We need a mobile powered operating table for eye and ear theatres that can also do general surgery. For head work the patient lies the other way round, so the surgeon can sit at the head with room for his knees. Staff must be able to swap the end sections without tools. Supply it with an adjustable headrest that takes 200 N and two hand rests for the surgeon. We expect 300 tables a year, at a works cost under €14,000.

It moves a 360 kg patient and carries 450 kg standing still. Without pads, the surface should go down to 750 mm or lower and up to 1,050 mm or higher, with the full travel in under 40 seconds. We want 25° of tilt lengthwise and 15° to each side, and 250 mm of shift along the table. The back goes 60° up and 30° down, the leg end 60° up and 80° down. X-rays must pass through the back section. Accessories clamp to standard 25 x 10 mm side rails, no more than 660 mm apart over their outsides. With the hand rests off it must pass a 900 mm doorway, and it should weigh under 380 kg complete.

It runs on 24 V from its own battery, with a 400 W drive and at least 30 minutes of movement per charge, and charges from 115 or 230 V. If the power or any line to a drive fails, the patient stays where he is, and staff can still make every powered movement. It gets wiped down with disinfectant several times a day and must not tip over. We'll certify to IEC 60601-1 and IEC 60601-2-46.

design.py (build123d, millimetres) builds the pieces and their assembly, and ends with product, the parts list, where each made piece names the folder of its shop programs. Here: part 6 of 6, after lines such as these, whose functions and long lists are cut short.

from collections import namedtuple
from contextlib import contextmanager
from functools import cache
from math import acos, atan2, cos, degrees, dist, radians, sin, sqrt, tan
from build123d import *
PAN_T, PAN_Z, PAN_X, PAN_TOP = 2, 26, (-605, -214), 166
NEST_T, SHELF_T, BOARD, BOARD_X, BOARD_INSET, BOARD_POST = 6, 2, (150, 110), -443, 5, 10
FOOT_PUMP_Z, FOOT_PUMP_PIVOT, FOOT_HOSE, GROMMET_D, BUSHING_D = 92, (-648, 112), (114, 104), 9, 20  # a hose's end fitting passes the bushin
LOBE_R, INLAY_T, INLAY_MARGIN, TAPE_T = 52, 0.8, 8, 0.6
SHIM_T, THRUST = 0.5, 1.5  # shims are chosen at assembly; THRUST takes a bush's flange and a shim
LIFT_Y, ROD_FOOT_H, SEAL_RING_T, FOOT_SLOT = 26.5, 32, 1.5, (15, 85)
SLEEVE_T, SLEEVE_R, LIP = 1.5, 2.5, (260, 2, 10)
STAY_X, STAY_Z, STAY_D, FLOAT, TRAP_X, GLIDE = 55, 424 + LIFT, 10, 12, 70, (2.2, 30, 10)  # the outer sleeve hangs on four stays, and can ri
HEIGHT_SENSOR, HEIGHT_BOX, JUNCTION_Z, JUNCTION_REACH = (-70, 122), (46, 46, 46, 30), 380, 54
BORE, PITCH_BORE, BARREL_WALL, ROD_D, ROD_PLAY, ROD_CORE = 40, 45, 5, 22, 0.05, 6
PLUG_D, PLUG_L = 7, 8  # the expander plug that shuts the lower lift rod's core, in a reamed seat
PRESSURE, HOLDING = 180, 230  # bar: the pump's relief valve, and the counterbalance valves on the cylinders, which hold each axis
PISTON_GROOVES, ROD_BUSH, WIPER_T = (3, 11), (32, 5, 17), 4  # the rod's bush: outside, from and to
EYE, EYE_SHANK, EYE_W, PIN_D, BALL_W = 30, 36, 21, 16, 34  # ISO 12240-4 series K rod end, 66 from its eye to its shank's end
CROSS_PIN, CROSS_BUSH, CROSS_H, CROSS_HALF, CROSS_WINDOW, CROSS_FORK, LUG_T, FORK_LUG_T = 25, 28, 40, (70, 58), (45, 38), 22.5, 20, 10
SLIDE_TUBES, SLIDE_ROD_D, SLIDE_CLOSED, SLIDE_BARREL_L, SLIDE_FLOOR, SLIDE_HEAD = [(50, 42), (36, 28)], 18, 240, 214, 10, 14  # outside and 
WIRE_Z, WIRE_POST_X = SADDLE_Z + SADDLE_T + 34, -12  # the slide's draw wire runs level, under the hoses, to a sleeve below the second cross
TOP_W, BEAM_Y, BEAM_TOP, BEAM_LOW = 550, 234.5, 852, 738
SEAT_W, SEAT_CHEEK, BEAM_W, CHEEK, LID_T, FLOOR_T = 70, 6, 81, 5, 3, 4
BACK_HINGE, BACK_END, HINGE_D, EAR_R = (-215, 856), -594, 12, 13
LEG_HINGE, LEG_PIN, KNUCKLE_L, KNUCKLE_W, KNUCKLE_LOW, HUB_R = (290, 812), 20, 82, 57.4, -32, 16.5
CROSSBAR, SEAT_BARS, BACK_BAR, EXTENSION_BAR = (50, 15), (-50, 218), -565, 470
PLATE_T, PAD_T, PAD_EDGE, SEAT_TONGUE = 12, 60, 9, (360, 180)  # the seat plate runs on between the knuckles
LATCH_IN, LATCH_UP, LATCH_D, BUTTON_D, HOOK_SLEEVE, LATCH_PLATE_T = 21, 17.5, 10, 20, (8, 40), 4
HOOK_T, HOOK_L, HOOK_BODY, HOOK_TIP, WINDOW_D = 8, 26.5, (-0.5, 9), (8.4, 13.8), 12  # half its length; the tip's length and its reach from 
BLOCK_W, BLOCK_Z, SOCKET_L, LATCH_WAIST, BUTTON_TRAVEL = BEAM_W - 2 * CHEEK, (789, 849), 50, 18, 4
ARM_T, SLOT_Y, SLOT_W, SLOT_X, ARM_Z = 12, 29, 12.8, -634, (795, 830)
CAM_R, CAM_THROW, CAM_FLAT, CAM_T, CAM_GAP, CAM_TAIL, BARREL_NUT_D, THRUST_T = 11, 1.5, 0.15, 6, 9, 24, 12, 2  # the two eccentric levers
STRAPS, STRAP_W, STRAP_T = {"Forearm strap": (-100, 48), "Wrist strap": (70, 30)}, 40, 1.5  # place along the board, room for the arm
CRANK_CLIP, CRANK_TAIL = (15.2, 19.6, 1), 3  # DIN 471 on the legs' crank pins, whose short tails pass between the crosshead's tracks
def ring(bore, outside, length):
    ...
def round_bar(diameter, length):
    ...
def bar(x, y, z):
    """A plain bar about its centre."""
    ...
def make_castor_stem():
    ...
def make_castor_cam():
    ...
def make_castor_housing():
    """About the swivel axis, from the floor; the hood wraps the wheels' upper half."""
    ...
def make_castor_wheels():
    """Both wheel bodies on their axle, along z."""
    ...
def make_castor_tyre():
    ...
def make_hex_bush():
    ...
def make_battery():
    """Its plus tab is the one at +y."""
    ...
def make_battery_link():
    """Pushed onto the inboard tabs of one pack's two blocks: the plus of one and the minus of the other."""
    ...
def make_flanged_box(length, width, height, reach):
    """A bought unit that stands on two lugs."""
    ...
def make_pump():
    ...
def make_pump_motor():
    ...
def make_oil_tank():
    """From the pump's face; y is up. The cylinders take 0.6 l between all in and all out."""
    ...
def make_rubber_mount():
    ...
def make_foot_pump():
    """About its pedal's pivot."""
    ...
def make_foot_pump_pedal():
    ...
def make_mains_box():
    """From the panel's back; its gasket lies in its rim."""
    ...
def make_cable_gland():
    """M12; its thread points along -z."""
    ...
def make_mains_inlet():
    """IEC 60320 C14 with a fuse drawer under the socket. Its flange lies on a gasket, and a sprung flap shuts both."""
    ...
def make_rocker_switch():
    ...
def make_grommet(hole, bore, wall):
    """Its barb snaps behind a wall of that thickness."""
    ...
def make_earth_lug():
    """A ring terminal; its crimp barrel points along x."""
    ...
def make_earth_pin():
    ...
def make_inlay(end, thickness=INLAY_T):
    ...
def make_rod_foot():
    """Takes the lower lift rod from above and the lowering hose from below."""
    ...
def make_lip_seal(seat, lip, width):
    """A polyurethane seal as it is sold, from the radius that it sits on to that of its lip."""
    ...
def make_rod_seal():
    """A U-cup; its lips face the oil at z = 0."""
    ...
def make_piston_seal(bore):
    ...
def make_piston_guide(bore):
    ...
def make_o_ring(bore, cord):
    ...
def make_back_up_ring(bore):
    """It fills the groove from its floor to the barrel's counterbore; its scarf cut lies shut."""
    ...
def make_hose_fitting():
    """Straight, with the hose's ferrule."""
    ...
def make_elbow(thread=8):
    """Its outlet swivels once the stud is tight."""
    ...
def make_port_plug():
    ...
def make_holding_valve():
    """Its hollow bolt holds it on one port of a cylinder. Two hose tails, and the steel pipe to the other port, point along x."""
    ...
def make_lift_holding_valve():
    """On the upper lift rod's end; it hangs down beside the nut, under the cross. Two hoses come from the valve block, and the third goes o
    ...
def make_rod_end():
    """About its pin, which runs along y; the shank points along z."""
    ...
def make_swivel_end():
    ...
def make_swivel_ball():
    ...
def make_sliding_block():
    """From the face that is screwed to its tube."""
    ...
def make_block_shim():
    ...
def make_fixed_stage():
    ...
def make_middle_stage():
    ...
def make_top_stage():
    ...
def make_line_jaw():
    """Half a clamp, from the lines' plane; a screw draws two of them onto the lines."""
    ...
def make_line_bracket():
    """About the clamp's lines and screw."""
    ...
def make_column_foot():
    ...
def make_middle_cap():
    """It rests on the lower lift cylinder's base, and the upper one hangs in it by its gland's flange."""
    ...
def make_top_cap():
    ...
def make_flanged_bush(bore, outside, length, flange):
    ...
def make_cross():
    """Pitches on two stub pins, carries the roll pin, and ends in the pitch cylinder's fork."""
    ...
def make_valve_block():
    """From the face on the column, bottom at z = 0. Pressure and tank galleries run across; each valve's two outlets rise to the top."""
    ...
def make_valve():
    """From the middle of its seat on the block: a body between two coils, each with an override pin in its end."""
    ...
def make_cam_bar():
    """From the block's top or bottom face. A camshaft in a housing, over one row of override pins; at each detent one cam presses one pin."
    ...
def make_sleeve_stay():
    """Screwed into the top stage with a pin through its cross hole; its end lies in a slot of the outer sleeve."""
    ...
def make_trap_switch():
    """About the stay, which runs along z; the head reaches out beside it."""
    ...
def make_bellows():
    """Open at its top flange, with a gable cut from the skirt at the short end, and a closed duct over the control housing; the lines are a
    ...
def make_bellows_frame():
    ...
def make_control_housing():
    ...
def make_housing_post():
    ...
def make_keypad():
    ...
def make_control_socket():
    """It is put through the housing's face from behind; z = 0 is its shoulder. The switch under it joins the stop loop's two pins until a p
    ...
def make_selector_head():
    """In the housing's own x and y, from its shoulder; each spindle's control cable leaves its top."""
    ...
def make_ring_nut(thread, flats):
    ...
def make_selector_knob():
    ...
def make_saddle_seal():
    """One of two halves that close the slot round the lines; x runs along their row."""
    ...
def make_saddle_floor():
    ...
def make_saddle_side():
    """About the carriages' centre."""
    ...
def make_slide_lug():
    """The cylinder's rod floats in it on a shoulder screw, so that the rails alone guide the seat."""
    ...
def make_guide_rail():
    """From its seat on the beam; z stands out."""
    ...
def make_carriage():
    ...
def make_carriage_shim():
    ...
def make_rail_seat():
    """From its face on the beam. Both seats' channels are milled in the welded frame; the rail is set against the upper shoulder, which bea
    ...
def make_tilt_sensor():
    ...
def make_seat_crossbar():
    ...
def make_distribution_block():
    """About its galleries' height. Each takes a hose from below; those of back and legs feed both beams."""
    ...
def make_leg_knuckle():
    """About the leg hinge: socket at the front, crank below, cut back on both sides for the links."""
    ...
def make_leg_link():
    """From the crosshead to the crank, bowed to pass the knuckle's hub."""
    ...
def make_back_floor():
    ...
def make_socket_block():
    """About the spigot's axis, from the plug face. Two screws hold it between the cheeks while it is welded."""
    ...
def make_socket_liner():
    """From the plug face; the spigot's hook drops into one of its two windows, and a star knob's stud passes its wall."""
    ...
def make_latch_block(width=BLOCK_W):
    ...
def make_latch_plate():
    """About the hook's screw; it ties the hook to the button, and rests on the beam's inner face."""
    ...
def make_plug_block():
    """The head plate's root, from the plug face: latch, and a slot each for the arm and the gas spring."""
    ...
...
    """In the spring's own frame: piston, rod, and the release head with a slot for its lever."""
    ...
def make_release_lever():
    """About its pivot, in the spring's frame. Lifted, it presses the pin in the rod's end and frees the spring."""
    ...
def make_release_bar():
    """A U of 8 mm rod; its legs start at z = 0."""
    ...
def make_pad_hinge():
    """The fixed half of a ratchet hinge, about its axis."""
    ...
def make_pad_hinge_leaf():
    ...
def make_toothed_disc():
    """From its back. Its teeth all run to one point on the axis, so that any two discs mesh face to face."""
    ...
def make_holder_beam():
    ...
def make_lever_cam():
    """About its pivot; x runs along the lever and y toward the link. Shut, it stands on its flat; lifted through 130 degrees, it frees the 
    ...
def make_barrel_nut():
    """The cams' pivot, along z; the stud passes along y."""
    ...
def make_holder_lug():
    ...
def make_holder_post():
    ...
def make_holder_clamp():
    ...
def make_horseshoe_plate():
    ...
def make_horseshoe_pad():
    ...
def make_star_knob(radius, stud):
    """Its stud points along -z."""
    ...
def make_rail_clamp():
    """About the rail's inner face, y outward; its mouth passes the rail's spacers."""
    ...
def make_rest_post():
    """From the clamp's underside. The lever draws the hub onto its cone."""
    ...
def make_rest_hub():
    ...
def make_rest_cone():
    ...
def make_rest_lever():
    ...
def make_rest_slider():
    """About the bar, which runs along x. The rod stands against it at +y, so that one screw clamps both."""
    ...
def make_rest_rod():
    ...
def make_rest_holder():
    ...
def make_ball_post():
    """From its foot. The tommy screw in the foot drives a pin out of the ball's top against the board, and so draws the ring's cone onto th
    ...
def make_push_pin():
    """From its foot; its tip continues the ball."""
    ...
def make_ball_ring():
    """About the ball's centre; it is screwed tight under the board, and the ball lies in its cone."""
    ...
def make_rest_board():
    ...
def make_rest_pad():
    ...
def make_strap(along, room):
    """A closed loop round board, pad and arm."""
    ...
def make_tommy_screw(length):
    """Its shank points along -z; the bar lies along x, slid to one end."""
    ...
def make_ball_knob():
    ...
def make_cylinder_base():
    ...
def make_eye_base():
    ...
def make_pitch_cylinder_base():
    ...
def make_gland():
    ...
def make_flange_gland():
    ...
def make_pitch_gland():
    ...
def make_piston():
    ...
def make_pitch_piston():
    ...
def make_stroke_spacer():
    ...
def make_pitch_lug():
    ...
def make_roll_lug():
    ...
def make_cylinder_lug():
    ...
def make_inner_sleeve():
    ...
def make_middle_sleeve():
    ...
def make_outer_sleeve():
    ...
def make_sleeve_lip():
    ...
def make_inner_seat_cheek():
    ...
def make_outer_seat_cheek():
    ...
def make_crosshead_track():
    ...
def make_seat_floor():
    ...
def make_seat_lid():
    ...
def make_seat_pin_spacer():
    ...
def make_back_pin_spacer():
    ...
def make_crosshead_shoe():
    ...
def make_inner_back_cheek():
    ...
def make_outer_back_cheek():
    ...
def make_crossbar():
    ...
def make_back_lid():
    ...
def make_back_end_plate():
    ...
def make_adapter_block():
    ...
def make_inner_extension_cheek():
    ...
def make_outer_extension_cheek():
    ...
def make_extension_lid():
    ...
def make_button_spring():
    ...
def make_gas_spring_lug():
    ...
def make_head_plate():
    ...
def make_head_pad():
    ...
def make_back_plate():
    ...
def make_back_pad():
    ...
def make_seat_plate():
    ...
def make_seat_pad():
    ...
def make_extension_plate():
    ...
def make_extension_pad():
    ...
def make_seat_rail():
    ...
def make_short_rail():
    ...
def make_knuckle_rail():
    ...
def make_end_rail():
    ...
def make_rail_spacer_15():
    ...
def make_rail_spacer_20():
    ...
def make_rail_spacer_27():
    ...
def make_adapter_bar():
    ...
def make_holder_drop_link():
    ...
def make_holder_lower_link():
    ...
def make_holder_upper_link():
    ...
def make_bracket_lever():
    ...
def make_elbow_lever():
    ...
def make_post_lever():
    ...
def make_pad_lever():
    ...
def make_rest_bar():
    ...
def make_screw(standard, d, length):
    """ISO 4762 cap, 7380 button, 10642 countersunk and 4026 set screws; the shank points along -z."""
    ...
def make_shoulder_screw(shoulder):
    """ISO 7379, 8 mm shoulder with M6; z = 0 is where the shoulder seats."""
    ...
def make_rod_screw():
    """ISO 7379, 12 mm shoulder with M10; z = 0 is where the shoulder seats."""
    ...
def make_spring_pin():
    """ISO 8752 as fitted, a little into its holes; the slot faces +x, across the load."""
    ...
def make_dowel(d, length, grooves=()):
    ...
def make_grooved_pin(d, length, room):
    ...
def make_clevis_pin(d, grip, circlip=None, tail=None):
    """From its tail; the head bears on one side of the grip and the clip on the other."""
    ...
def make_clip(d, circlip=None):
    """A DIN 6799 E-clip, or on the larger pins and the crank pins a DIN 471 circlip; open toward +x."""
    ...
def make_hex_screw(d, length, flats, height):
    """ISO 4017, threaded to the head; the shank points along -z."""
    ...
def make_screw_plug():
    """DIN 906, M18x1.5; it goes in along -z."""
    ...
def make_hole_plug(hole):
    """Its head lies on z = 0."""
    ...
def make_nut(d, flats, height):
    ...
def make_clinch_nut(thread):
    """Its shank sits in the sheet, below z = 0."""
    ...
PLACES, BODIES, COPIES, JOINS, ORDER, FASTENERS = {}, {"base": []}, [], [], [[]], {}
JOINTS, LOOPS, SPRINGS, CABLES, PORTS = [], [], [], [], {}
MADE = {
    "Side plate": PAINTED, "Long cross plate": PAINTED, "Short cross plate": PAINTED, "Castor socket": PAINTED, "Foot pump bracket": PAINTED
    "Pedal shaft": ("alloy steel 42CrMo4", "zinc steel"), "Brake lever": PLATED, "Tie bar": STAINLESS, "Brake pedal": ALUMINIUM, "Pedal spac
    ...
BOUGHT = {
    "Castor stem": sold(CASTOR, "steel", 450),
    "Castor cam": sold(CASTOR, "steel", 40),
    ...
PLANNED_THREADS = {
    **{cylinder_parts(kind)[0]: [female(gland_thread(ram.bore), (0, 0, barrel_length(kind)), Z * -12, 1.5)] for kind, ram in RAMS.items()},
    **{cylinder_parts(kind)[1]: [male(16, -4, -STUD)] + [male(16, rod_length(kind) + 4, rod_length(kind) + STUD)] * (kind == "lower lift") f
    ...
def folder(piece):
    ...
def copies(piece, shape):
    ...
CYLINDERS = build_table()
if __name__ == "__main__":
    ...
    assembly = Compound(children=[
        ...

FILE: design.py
        *copies("Rod foot", make_rod_foot()),  # Rod foot
        *copies("Cylinder base", make_cylinder_base()),  # Cylinder base
        *copies("Eye base", make_eye_base()),  # Eye base
        *copies("Pitch cylinder base", make_pitch_cylinder_base()),  # Pitch cylinder base
        *copies("Gland", make_gland()),  # Gland
        *copies("Flange gland", make_flange_gland()),  # Flange gland
        *copies("Pitch gland", make_pitch_gland()),  # Pitch gland
        *copies("Piston", make_piston()),  # Piston
        *copies("Pitch piston", make_pitch_piston()),  # Pitch piston
        *copies("Stroke spacer", make_stroke_spacer()),  # Stroke spacer
        *copies("Column foot", make_column_foot()),  # Column foot
        *copies("Fixed stage", make_fixed_stage()),  # Fixed stage
        *copies("Middle stage", make_middle_stage()),  # Middle stage
        *copies("Top stage", make_top_stage()),  # Top stage
        *copies("Middle cap", make_middle_cap()),  # Middle cap
        *copies("Top cap", make_top_cap()),  # Top cap
        *copies("Sliding block", make_sliding_block()),  # Sliding block
        *copies("Line bracket", make_line_bracket()),  # Line bracket
        *copies("Block shim", make_block_shim()),  # Block shim
        *copies("Pitch lug", make_pitch_lug()),  # Pitch lug
        *copies("Roll lug", make_roll_lug()),  # Roll lug
        *copies("Cylinder lug", make_cylinder_lug()),  # Cylinder lug
        *copies("Cross", make_cross()),  # Cross
        *copies("Valve block", make_valve_block()),  # Valve block
        *copies("Line jaw", make_line_jaw()),  # Line jaw
        *copies("Inner sleeve", make_inner_sleeve()),  # Inner sleeve
        *copies("Middle sleeve", make_middle_sleeve()),  # Middle sleeve
        *copies("Outer sleeve", make_outer_sleeve()),  # Outer sleeve
        *copies("Sleeve lip", make_sleeve_lip()),  # Sleeve lip
        *copies("Sleeve stay", make_sleeve_stay()),  # Sleeve stay
        *copies("Bellows", make_bellows()),  # Bellows
        *copies("Bellows frame", make_bellows_frame()),  # Bellows frame
        *copies("Control housing", make_control_housing()),  # Control housing
        *copies("Housing post", make_housing_post()),  # Housing post
        *copies("Selector knob", make_selector_knob()),  # Selector knob
        *copies("Saddle floor", make_saddle_floor()),  # Saddle floor
        *copies("Saddle side", make_saddle_side()),  # Saddle side
        *copies("Slide lug", make_slide_lug()),  # Slide lug
        *copies("Saddle seal", make_saddle_seal()),  # Saddle seal
        *copies("Carriage shim", make_carriage_shim()),  # Carriage shim
        *copies("Rail seat", make_rail_seat()),  # Rail seat
        *copies("Inner seat cheek", make_inner_seat_cheek()),  # Inner seat cheek
        *copies("Outer seat cheek", make_outer_seat_cheek()),  # Outer seat cheek
        *copies("Seat crossbar", make_seat_crossbar()),  # Seat crossbar
        *copies("Distribution block", make_distribution_block()),  # Distribution block
        *copies("Crosshead track", make_crosshead_track()),  # Crosshead track
        *copies("Seat floor", make_seat_floor()),  # Seat floor
        *copies("Seat lid", make_seat_lid()),  # Seat lid
        *copies("Seat pin spacer", make_seat_pin_spacer()),  # Seat pin spacer
        *copies("Back pin spacer", make_back_pin_spacer()),  # Back pin spacer
        *copies("Crosshead shoe", make_crosshead_shoe()),  # Crosshead shoe
        *copies("Leg knuckle", make_leg_knuckle()),  # Leg knuckle
        *copies("Leg link", make_leg_link()),  # Leg link
        *copies("Inner back cheek", make_inner_back_cheek()),  # Inner back cheek
        *copies("Outer back cheek", make_outer_back_cheek()),  # Outer back cheek
        *copies("Crossbar", make_crossbar()),  # Crossbar
        *copies("Socket block", make_socket_block()),  # Socket block
        *copies("Socket liner", make_socket_liner()),  # Socket liner
        *copies("Back lid", make_back_lid()),  # Back lid
        *copies("Back floor", make_back_floor()),  # Back floor
        *copies("Back end plate", make_back_end_plate()),  # Back end plate
        *copies("Inner extension cheek", make_inner_extension_cheek()),  # Inner extension cheek
        *copies("Outer extension cheek", make_outer_extension_cheek()),  # Outer extension cheek
        *copies("Latch block", make_latch_block()),  # Latch block
        *copies("Latch plate", make_latch_plate()),  # Latch plate
        *copies("Extension lid", make_extension_lid()),  # Extension lid
        *copies("Extension floor", make_extension_floor()),  # Extension floor
        *copies("Spigot", make_spigot()),  # Spigot
        *copies("Latch hook", make_latch_hook()),  # Latch hook
        *copies("Release button", make_release_button()),  # Release button
        *copies("Button spring", make_button_spring()),  # Button spring
        *copies("Plug block", make_plug_block()),  # Plug block
        *copies("Head arm", make_head_arm()),  # Head arm
        *copies("Tip bar", make_tip_bar()),  # Tip bar
        *copies("Gas spring lug", make_gas_spring_lug()),  # Gas spring lug
        *copies("Release bar", make_release_bar()),  # Release bar
        *copies("Head plate", make_head_plate()),  # Head plate
        *copies("Head pad", make_head_pad()),  # Head pad
        *copies("Back plate", make_back_plate()),  # Back plate
        *copies("Back pad", make_back_pad()),  # Back pad
        *copies("Seat plate", make_seat_plate()),  # Seat plate
        *copies("Seat pad", make_seat_pad()),  # Seat pad
        *copies("Extension plate", make_extension_plate()),  # Extension plate
        *copies("Extension pad", make_extension_pad()),  # Extension pad
        *copies("Seat rail", make_seat_rail()),  # Seat rail
        *copies("Short rail", make_short_rail()),  # Short rail
        *copies("Knuckle rail", make_knuckle_rail()),  # Knuckle rail
        *copies("End rail", make_end_rail()),  # End rail
        *copies("Rail spacer 15", make_rail_spacer_15()),  # Rail spacer 15
        *copies("Rail spacer 20", make_rail_spacer_20()),  # Rail spacer 20
        *copies("Rail spacer 27", make_rail_spacer_27()),  # Rail spacer 27
        *copies("Adapter bar", make_adapter_bar()),  # Adapter bar
        *copies("Adapter block", make_adapter_block()),  # Adapter block
        *copies("Holder beam", make_holder_beam()),  # Holder beam
        *copies("Holder drop link", make_holder_drop_link()),  # Holder drop link
        *copies("Holder lower link", make_holder_lower_link()),  # Holder lower link
        *copies("Holder upper link", make_holder_upper_link()),  # Holder upper link
        *copies("Bracket lever", make_bracket_lever()),  # Bracket lever
        *copies("Elbow lever", make_elbow_lever()),  # Elbow lever
        *copies("Lever cam", make_lever_cam()),  # Lever cam
        *copies("Post lever", make_post_lever()),  # Post lever
        *copies("Pad lever", make_pad_lever()),  # Pad lever
        *copies("Holder post", make_holder_post()),  # Holder post
        *copies("Holder lug", make_holder_lug()),  # Holder lug
        *copies("Holder clamp", make_holder_clamp()),  # Holder clamp
        *copies("Horseshoe plate", make_horseshoe_plate()),  # Horseshoe plate
        *copies("Horseshoe pad", make_horseshoe_pad()),  # Horseshoe pad
        *copies("Rail clamp", make_rail_clamp()),  # Rail clamp
        *copies("Rest post", make_rest_post()),  # Rest post
        *copies("Rest hub", make_rest_hub()),  # Rest hub
        *copies("Rest bar", make_rest_bar()),  # Rest bar
        *copies("Rest cone", make_rest_cone()),  # Rest cone
        *copies("Rest lever", make_rest_lever()),  # Rest lever
        *copies("Rest slider", make_rest_slider()),  # Rest slider
        *copies("Rest rod", make_rest_rod()),  # Rest rod
        *copies("Rest holder", make_rest_holder()),  # Rest holder
        *copies("Ball post", make_ball_post()),  # Ball post
        *copies("Push pin", make_push_pin()),  # Push pin
        *copies("Ball ring", make_ball_ring()),  # Ball ring
        *copies("Rest board", make_rest_board()),  # Rest board
        *copies("Rest pad", make_rest_pad()),  # Rest pad
        *copies("Castor stem", make_castor_stem()),  # Castor stem
        *copies("Castor cam", make_castor_cam()),  # Castor cam
        *copies("Castor housing", make_castor_housing()),  # Castor housing
        *copies("Castor wheels", make_castor_wheels()),  # Castor wheels
        *copies("Castor tyre", make_castor_tyre()),  # Castor tyre
        *copies("Castor conductive ring", ring(56, 60, 5)),  # Castor conductive ring
        *copies("Hexagon bush", make_hex_bush()),  # Hexagon bush
        *copies("Shoulder screw 8x6 with thread lock", make_shoulder_screw(6)),  # Shoulder screw 8x6 with thread lock
        *copies("Shoulder screw 8x13 with thread lock", make_shoulder_screw(13)),  # Shoulder screw 8x13 with thread lock
        *copies("Shoulder screw 12x16 with thread lock", make_rod_screw()),  # Shoulder screw 12x16 with thread lock
        *copies("Clinch nut M4", make_clinch_nut(4)),  # Clinch nut M4
        *copies("Clinch nut M5", make_clinch_nut(5)),  # Clinch nut M5
        *copies("Clinch nut M6", make_clinch_nut(6)),  # Clinch nut M6
        *copies("Standoff M3x12", ring(3, 4.2, SHELF_T + BOARD_POST)),  # Standoff M3x12
        *copies("Foot pump", make_foot_pump()),  # Foot pump
        *copies("Foot pump pedal", make_foot_pump_pedal()),  # Foot pump pedal
        *copies("Battery", make_battery()),  # Battery
        *copies("Charger", make_flanged_box(156, 60, 62, 86)),  # Charger
        *copies("Pump contactor", make_flanged_box(42, 40, 55, 28)),  # Pump contactor
        *copies("Gear pump", make_pump()),  # Gear pump
        *copies("Pump motor", make_pump_motor()),  # Pump motor
        *copies("Oil tank", make_oil_tank()),  # Oil tank
        *copies("Rubber mount", make_rubber_mount()),  # Rubber mount
        *copies("Brake switch", round_bar(8, 26)),  # Brake switch
        *copies("Mains inlet", make_mains_inlet()),  # Mains inlet
        *copies("Mains box", make_mains_box()),  # Mains box
        *copies("Cable gland", make_cable_gland()),  # Cable gland
        *copies("Earth stud", round_bar(6, 20)),  # Earth stud
        *copies("Rocker switch", make_rocker_switch()),  # Rocker switch
        *copies("Equipotential pin", make_earth_pin()),  # Equipotential pin
        *copies("Nut M6", make_nut(6, 10, 5.2)),  # Nut M6
        *copies("Washer M8", ring(8.4, 16, 1.6)),  # Washer M8
        *copies("Pedal washer", ring(5.3, 15, 1.2)),  # Pedal washer
        *copies("Gland ring 40", make_o_ring(37, 3)),  # Gland ring 40
        *copies("Gland ring 45", make_o_ring(42, 3)),  # Gland ring 45
        *copies("Back-up ring 40", make_back_up_ring(BORE)),  # Back-up ring 40
        *copies("Back-up ring 45", make_back_up_ring(PITCH_BORE)),  # Back-up ring 45
        *copies("Piston seal 40", make_piston_seal(BORE)),  # Piston seal 40
        *copies("Piston seal 45", make_piston_seal(PITCH_BORE)),  # Piston seal 45
        *copies("Piston guide ring 40", make_piston_guide(BORE)),  # Piston guide ring 40
        *copies("Piston guide ring 45", make_piston_guide(PITCH_BORE)),  # Piston guide ring 45
        *copies("Rod bush", ring(ROD_D + 0.03, ROD_BUSH[0], ROD_BUSH[2] - ROD_BUSH[1])),  # Rod bush
        *copies("Rod seal", make_rod_seal()),  # Rod seal
        *copies("Wiper", make_lip_seal(ROD_D / 2 + 4.03, ROD_D / 2 - 0.5, WIPER_T)),  # Wiper
        *copies("Copper ring", ring(16.2, ROD_D, SEAL_RING_T)),  # Copper ring
        *copies("Expander plug", round_bar(PLUG_D + 0.05, PLUG_L)),  # Expander plug
        *copies("Holding valve", make_holding_valve()),  # Holding valve
        *copies("Lift holding valve", make_lift_holding_valve()),  # Lift holding valve
        *copies("Pipe elbow", make_elbow()),  # Pipe elbow
        *copies("Hose fitting", make_hose_fitting()),  # Hose fitting
        *copies("Hose elbow", make_elbow()),  # Hose elbow
        *copies("Port plug", make_port_plug()),  # Port plug
        *copies("Rod end", make_rod_end()),  # Rod end
        *copies("Swivel rod end", make_swivel_end()),  # Swivel rod end
        *copies("Swivel ball", make_swivel_ball()),  # Swivel ball
        *copies("Cross bush", make_flanged_bush(CROSS_PIN, CROSS_BUSH, LUG_T, 0.9)),  # Cross bush
        *copies("Hinge bush", ring(HINGE_D + 0.06, HINGE_D + 2, SEAT_CHEEK)),  # Hinge bush
        *copies("Knuckle bush", ring(LEG_PIN + 0.06, LEG_PIN + 3, 20)),  # Knuckle bush
        *copies("Crank bush", ring(PIN_D + 0.06, PIN_D + 2, 20)),  # Crank bush
        *copies("Arm bush", ring(10.06, 12, ARM_T)),  # Arm bush
        *copies("Junction box", make_flanged_box(92, 60, 38, JUNCTION_REACH)),  # Junction box
        *copies("Solenoid valve", make_valve()),  # Solenoid valve
        *copies("Override camshaft", make_cam_bar()),  # Override camshaft
        *copies("Draw-wire sensor", make_flanged_box(42, 40, 38, 28)),  # Draw-wire sensor
        *copies("Height sensor", make_flanged_box(*HEIGHT_BOX)),  # Height sensor
        *copies("Tilt sensor", make_tilt_sensor()),  # Tilt sensor
        *copies("Control socket", make_control_socket()),  # Control socket
        *copies("Socket nut", make_ring_nut(18, 22)),  # Socket nut
        *copies("Selector head", make_selector_head()),  # Selector head
        *copies("Selector spindle", round_bar(6, 10)),  # Selector spindle
        *copies("Selector nut", make_ring_nut(12, 15)),  # Selector nut
        *copies("Backup keypad", make_keypad()),  # Backup keypad
        *copies("Magnet", round_bar(10, 3)),  # Magnet
        *copies("Slide rail", make_guide_rail()),  # Slide rail
        *copies("Slide carriage", make_carriage()),  # Slide carriage
        *copies("Gas spring", make_gas_spring()),  # Gas spring
        *copies("Gas spring rod", make_gas_spring_rod()),  # Gas spring rod
        *copies("Release lever", make_release_lever()),  # Release lever
        *copies("Ratchet hinge", make_pad_hinge()),  # Ratchet hinge
        *copies("Ratchet hinge leaf", make_pad_hinge_leaf()),  # Ratchet hinge leaf
        *copies("Star knob", make_star_knob(28, 22)),  # Star knob
        *copies("Clamp knob", make_star_knob(20, 50)),  # Clamp knob
        *copies("Tommy screw M8x14", make_tommy_screw(14)),  # Tommy screw M8x14
        *copies("Tommy screw M8x50", make_tommy_screw(50)),  # Tommy screw M8x50
        *copies("Shim ring", ring(CROSS_PIN + 0.2, 35, SHIM_T)),  # Shim ring
        *copies("Beam bushing", make_grommet(BUSHING_D, 16, SEAT_CHEEK)),  # Beam bushing
        *copies("Pan bushing", make_grommet(BUSHING_D, 16, PAN_T)),  # Pan bushing
        *copies("Grommet", make_grommet(GROMMET_D, 6.5, PAN_T)),  # Grommet
        *copies("Sleeve grommet", make_grommet(GROMMET_D, 6.5, SLEEVE_T)),  # Sleeve grommet
        *copies("Hole plug", make_hole_plug(HOOK_SLEEVE[0] + 0.2)),  # Hole plug
        *copies("Window plug", make_hole_plug(WINDOW_D)),  # Window plug
        *copies("Lock washer M6", ring(6.4, 11, 0.7)),  # Lock washer M6
        *copies("Earth lug", make_earth_lug()),  # Earth lug
        *copies("Long inlay tape", make_inlay("long", TAPE_T)),  # Long inlay tape
        *copies("Short inlay tape", make_inlay("short", TAPE_T)),  # Short inlay tape
        *copies("Forearm strap", make_strap(*STRAPS["Forearm strap"])),  # Forearm strap
        *copies("Wrist strap", make_strap(*STRAPS["Wrist strap"])),  # Wrist strap
        *copies("Throttle fitting", make_hose_fitting()),  # Throttle fitting
        *copies("Supply fitting", make_elbow(10)),  # Supply fitting
        *copies("Washer M4", ring(4.3, 9, 0.8)),  # Washer M4
        *copies("Fused battery link", make_battery_link()),  # Fused battery link
        *copies("Trap switch", make_trap_switch()),  # Trap switch
        *copies("Trap magnet", round_bar(8, 2)),  # Trap magnet
        *copies("Sleeve glide", bar(*GLIDE)),  # Sleeve glide
        *copies("Thin nut M8x1", make_nut(8, 13, 4)),  # Thin nut M8x1
        *copies("Thin nut M16 with thread lock", make_nut(16, 24, 8)),  # Thin nut M16 with thread lock
        *copies("Hexagon screw M8x50 with thread lock", make_hex_screw(8, 50, 13, 5.3)),  # Hexagon screw M8x50 with thread lock
        *copies("Hexagon screw M8x60 with thread lock", make_hex_screw(8, 60, 13, 5.3)),  # Hexagon screw M8x60 with thread lock
        *copies("Hexagon screw M8x70 with thread lock", make_hex_screw(8, 70, 13, 5.3)),  # Hexagon screw M8x70 with thread lock
        *copies("Toothed disc", make_toothed_disc()),  # Toothed disc
        *copies("Barrel nut", make_barrel_nut()),  # Barrel nut
        *copies("Thrust washer", ring(8.4, 24, THRUST_T)),  # Thrust washer
        *copies("Spring pin 6x16", make_spring_pin()),  # Spring pin 6x16
        *copies("Hook sleeve", ring(5.3, *HOOK_SLEEVE)),  # Hook sleeve
        *copies("Wire sleeve", ring(5.3, 8, BEAM_TOP - CROSSBAR[1] - WIRE_Z)),  # Wire sleeve
        *copies("Stay collar", ring(STAY_D, 20, 8)),  # Stay collar
        *copies("Keeper washer", ring(6.4, 18, 1.6)),  # Keeper washer
        *copies("Hinge washer", ring(10.5, 20, 1.5)),  # Hinge washer
        *copies("Screw plug", make_screw_plug()),  # Screw plug
        *copies("Ball knob", make_ball_knob()),  # Ball knob
        *copies("Button screw M3x4 with thread lock", make_screw("ISO7380", 3, 4)),  # Button screw M3x4 with thread lock
        *copies("Button screw M3x6", make_screw("ISO7380", 3, 6)),  # Button screw M3x6
        *copies("Button screw M3x8", make_screw("ISO7380", 3, 8)),  # Button screw M3x8
        *copies("Button screw M4x10 with nylon patch", make_screw("ISO7380", 4, 10)),  # Button screw M4x10 with nylon patch
        *copies("Button screw M4x10 with thread lock", make_screw("ISO7380", 4, 10)),  # Button screw M4x10 with thread lock
        *copies("Button screw M5x10 with thread lock", make_screw("ISO7380", 5, 10)),  # Button screw M5x10 with thread lock
        *copies("Button screw M5x12 with thread lock", make_screw("ISO7380", 5, 12)),  # Button screw M5x12 with thread lock
        *copies("Button screw M5x6 with thread lock", make_screw("ISO7380", 5, 6)),  # Button screw M5x6 with thread lock
        *copies("Button screw M6x12 with thread lock", make_screw("ISO7380", 6, 12)),  # Button screw M6x12 with thread lock
        *copies("Button screw M6x16", make_screw("ISO7380", 6, 16)),  # Button screw M6x16
        *copies("Button screw M6x20 with thread lock", make_screw("ISO7380", 6, 20)),  # Button screw M6x20 with thread lock
        *copies("Button screw M6x6 with thread lock", make_screw("ISO7380", 6, 6)),  # Button screw M6x6 with thread lock
        *copies("Button screw M6x8 with thread lock", make_screw("ISO7380", 6, 8)),  # Button screw M6x8 with thread lock
        *copies("Cap screw M4x10", make_screw("ISO4762", 4, 10)),  # Cap screw M4x10
        *copies("Cap screw M4x12", make_screw("ISO4762", 4, 12)),  # Cap screw M4x12
        *copies("Cap screw M4x25 with thread lock", make_screw("ISO4762", 4, 25)),  # Cap screw M4x25 with thread lock
        *copies("Cap screw M4x30", make_screw("ISO4762", 4, 30)),  # Cap screw M4x30
        *copies("Cap screw M4x8 with thread lock", make_screw("ISO4762", 4, 8)),  # Cap screw M4x8 with thread lock
        *copies("Cap screw M5x16 with thread lock", make_screw("ISO4762", 5, 16)),  # Cap screw M5x16 with thread lock
        *copies("Cap screw M5x20 with thread lock", make_screw("ISO4762", 5, 20)),  # Cap screw M5x20 with thread lock
        *copies("Cap screw M5x30", make_screw("ISO4762", 5, 30)),  # Cap screw M5x30
        *copies("Cap screw M5x50 with thread lock", make_screw("ISO4762", 5, 50)),  # Cap screw M5x50 with thread lock
        *copies("Cap screw M5x35", make_screw("ISO4762", 5, 35)),  # Cap screw M5x35
        *copies("Cap screw M5x60", make_screw("ISO4762", 5, 60)),  # Cap screw M5x60
        *copies("Cap screw M6x100 with thread lock", make_screw("ISO4762", 6, 100)),  # Cap screw M6x100 with thread lock
        *copies("Cap screw M6x40", make_screw("ISO4762", 6, 40)),  # Cap screw M6x40
        *copies("Cap screw M6x8", make_screw("ISO4762", 6, 8)),  # Cap screw M6x8
        *copies("Cap screw M8x35", make_screw("ISO4762", 8, 35)),  # Cap screw M8x35
        *copies("Circlip 16", make_clip(16, CRANK_CLIP)),  # Circlip 16
        *copies("Circlip 20", make_clip(20)),  # Circlip 20
        *copies("Circlip 25", make_clip(25)),  # Circlip 25
        *copies("Clevis pin 10x82.5", make_clevis_pin(10, 82.5)),  # Clevis pin 10x82.5
        *copies("Clevis pin 12x81", make_clevis_pin(12, 81)),  # Clevis pin 12x81
        *copies("Clevis pin 16x37.4", make_clevis_pin(16, 37.4, CRANK_CLIP, CRANK_TAIL)),  # Clevis pin 16x37.4
        *copies("Clevis pin 16x41.6", make_clevis_pin(16, 41.6)),  # Clevis pin 16x41.6
        *copies("Clevis pin 16x45", make_clevis_pin(16, 45)),  # Clevis pin 16x45
        *copies("Clevis pin 16x54.6", make_clevis_pin(16, 54.6)),  # Clevis pin 16x54.6
        *copies("Clevis pin 20x70", make_clevis_pin(20, 70)),  # Clevis pin 20x70
        *copies("Clevis pin 25x41.5", make_clevis_pin(25, 41.5)),  # Clevis pin 25x41.5
        *copies("Clevis pin 8x81", make_clevis_pin(8, 81)),  # Clevis pin 8x81
        *copies("Clip 12", make_clip(16)),  # Clip 12
        *copies("Clip 6", make_clip(8)),  # Clip 6
        *copies("Clip 8", make_clip(10)),  # Clip 8
        *copies("Clip 9", make_clip(12)),  # Clip 9
        *copies("Countersunk screw M16x30 with thread lock", make_screw("ISO10642", 16, 30)),  # Countersunk screw M16x30 with thread lock
        *copies("Countersunk screw M4x25 with thread lock", make_screw("ISO10642", 4, 25)),  # Countersunk screw M4x25 with thread lock
        *copies("Countersunk screw M5x14 with thread lock", make_screw("ISO10642", 5, 14)),  # Countersunk screw M5x14 with thread lock
        *copies("Countersunk screw M5x16", make_screw("ISO10642", 5, 16)),  # Countersunk screw M5x16
        *copies("Countersunk screw M5x20", make_screw("ISO10642", 5, 20)),  # Countersunk screw M5x20
        *copies("Countersunk screw M6x35 with thread lock", make_screw("ISO10642", 6, 35)),  # Countersunk screw M6x35 with thread lock
        *copies("Countersunk screw M8x30", make_screw("ISO10642", 8, 30)),  # Countersunk screw M8x30
        *copies("Countersunk screw M8x40", make_screw("ISO10642", 8, 40)),  # Countersunk screw M8x40
        *copies("Countersunk screw M8x45", make_screw("ISO10642", 8, 45)),  # Countersunk screw M8x45
        *copies("Countersunk screw M8x30 with thread lock", make_screw("ISO10642", 8, 30)),  # Countersunk screw M8x30 with thread lock

        *copies("Grooved pin 16x70", make_grooved_pin(16, 70, SEAT_W - 2 * SEAT_CHEEK)),  # Grooved pin 16x70
        *copies("Grooved pin 16x80", make_grooved_pin(16, 80, BLOCK_W)),  # Grooved pin 16x80
        *copies("Pin 10x24", make_dowel(10, 24)),  # Pin 10x24
        *copies("Pin 16x57", make_dowel(16, 57)),  # Pin 16x57
        *copies("Pin 25x140", make_dowel(25, 140)),  # Pin 25x140
        *copies("Set screw M4x12 with thread lock", make_screw("ISO4026", 4, 12)),  # Set screw M4x12 with thread lock
        *copies("Set screw M4x6 with thread lock", make_screw("ISO4026", 4, 6)),  # Set screw M4x6 with thread lock
        *copies("Set screw M6x12 with thread lock", make_screw("ISO4026", 6, 12)),  # Set screw M6x12 with thread lock
        *copies("Set screw M8x10 with thread lock", make_screw("ISO4026", 8, 10)),  # Set screw M8x10 with thread lock
        *copies("Set screw M8x30", make_screw("ISO4026", 8, 30)),  # Set screw M8x30
    ])

    AREAS = (BORE**2, BORE**2 - ROD_D**2, PITCH_BORE**2, SLIDE_TUBES[1][1] ** 2 - SLIDE_ROD_D**2)
    PUSH, PULL, PITCH_PUSH, SLIDE_PULL = (PRESSURE / 10 * 0.785 * area for area in AREAS)  # newtons at the relief pressure
    # Rated, peak, speed. A hinge's peak is at the end of its range, where the arm (in metres) is shortest; the legs' is near level, where their load is greatest. Back and legs are raised by pushing, and pitch bears its worst load so; pulling, its peak is 2090.
    RATINGS = {"lift": (12000, PUSH, 15), "lower lift": (12000, PUSH, 15), "pitch": (2200, PITCH_PUSH * 0.096, 2.5), "roll": (600, PULL * 0.126, 2),
               "slide": (5000, SLIDE_PULL, 15), "back": (900, 2 * PUSH * 0.0245, 3.5), "legs": (800, 2 * PUSH * 0.037, 4.5)}

    product = {
        "name": "Electrohydraulic operating table",
        "yearly": 300,
        "pieces": {**{piece: {"folder": folder(piece), "material": material, "finish": finish, **({"threads": PLANNED_THREADS[piece]} if piece in PLANNED_THREADS else {})} for piece, (material, finish) in MADE.items()},
                   **FASTENERS, **BOUGHT},
        "bodies": BODIES,
        "joins": JOINS,
        "joints": JOINTS,
        "loops": LOOPS,
        "springs": SPRINGS,
        "followers": [{"joint": "middle sleeve", "between": ["Sleeve lip-3", "Sleeve lip-7"], "toward": -1},
                      {"joint": "slide stage", "between": ["Slide cylinder stage-1", "Slide cylinder rod-1"], "toward": -1}],  # the oil on its ring holds the stage in until the rod draws it out
        "slings": [["Bellows-1", "outer sleeve", "saddle"]],
        # The holding valves on the cylinders hold each axis in place of brakes, also if a hose fails; back and legs each have a second cylinder in the far beam
        "drives": [{"joint": axis, "by": list(CYLINDERS[axis]), "rated": rated, "peak": round(peak), "speed": speed, "brake": True} for axis, (rated, peak, speed) in RATINGS.items()],
        "tools": [{"on": "Seat plate-1", "at": [0, 0, BEAM_TOP + PLATE_T], "payload_kg": 360}],
        "carries": [{"on": ["Seat plate-1", "Back plate-1", "Extension plate-1"], "newtons": 4420}],
        # Supply rails
        #   230 V, 2 A: fused inlet, two-pole switch, charger, in a sealed box with glands. From the earth stud, leads bond the equipotential pin, the floor pan, the column and the seat.
        #   24 V, 30 A: two packs in parallel, each of two 12 V blocks and a fused link, charged at 27.6 V and 5 A. Both plus tabs go to the contactor's fuse, both minus tabs
        #     to the pump motor (21 A at the relief pressure).
        #   24 V, 2 A: plug "supply", with plus from a fused tap at the contactor and minus from the first pack; main switch on plug "switch".
        #   24 V, 1 A, for the coils only: it runs out on plug "controls" and back through the normally closed stop keys of keypad, hand control and foot control.
        #     An empty socket's own switch closes the loop. A stop key or a broken core drops the contactor and shuts all valves, whatever the processor does.
        #     The board measures the battery: the keypad shows the charge, a buzzer warns under 23 V, and under 21 V the pump is locked out.
        #   5 V, 0.1 A: regulator on the board, for the controller and the sensors.
        # Drivers and inputs, by the board's plugs
        #   "contactor": low-side driver for the contactor's coil, 0.2 A.
        #   "valves": twelve low-side drivers, 0.33 A each and two at a time at most; 14 cores to the junction box, then a lead to each valve.
        #     The two trap switches lie in series with the coil that lowers the column.
        #   "sensors": six analogue inputs, by way of the junction box: pitch and roll, slide, back, and each leg hinge. "height": the column's draw wire.
        #   "brake": 24 V, 0 V and the signal of the brake switch.
        #   "controls": 24 V, the stop loop and the RS-485 bus, to both sockets and the backup keypad.
        # With no current at all, a selector holds one spool open and the foot pump moves that axis; both legs move as one.
        # Each grey cable holds all the cores of its unit, and each black rubber one is a hose
        "cables": CABLES,
        "order": ORDER[0],
        "show": [{"move": {"lift": 40, "lower lift": 200}, "seconds": 1.2}, {"move": {"back": 50, "legs": -35, "head plate": -20}, "seconds": 1.4}, {"move": {"pitch": -20, "slide": 120}, "seconds": 1.2},
                 {"move": {"pitch": 0, "back": 0, "legs": 0, "head plate": 0}, "seconds": 1}, {"move": {"roll": -13}, "seconds": 0.7},
                 {"move": {"roll": 0, "slide": 0, "lift": 0, "lower lift": 0}, "seconds": 1.1}],
        "spec": {"grams": 337000, "volts": 24, "watts": 400, "loads": [{"in": name, "bar": HOLDING} for name in COPIES if "cylinder barrel" in name]},
    }
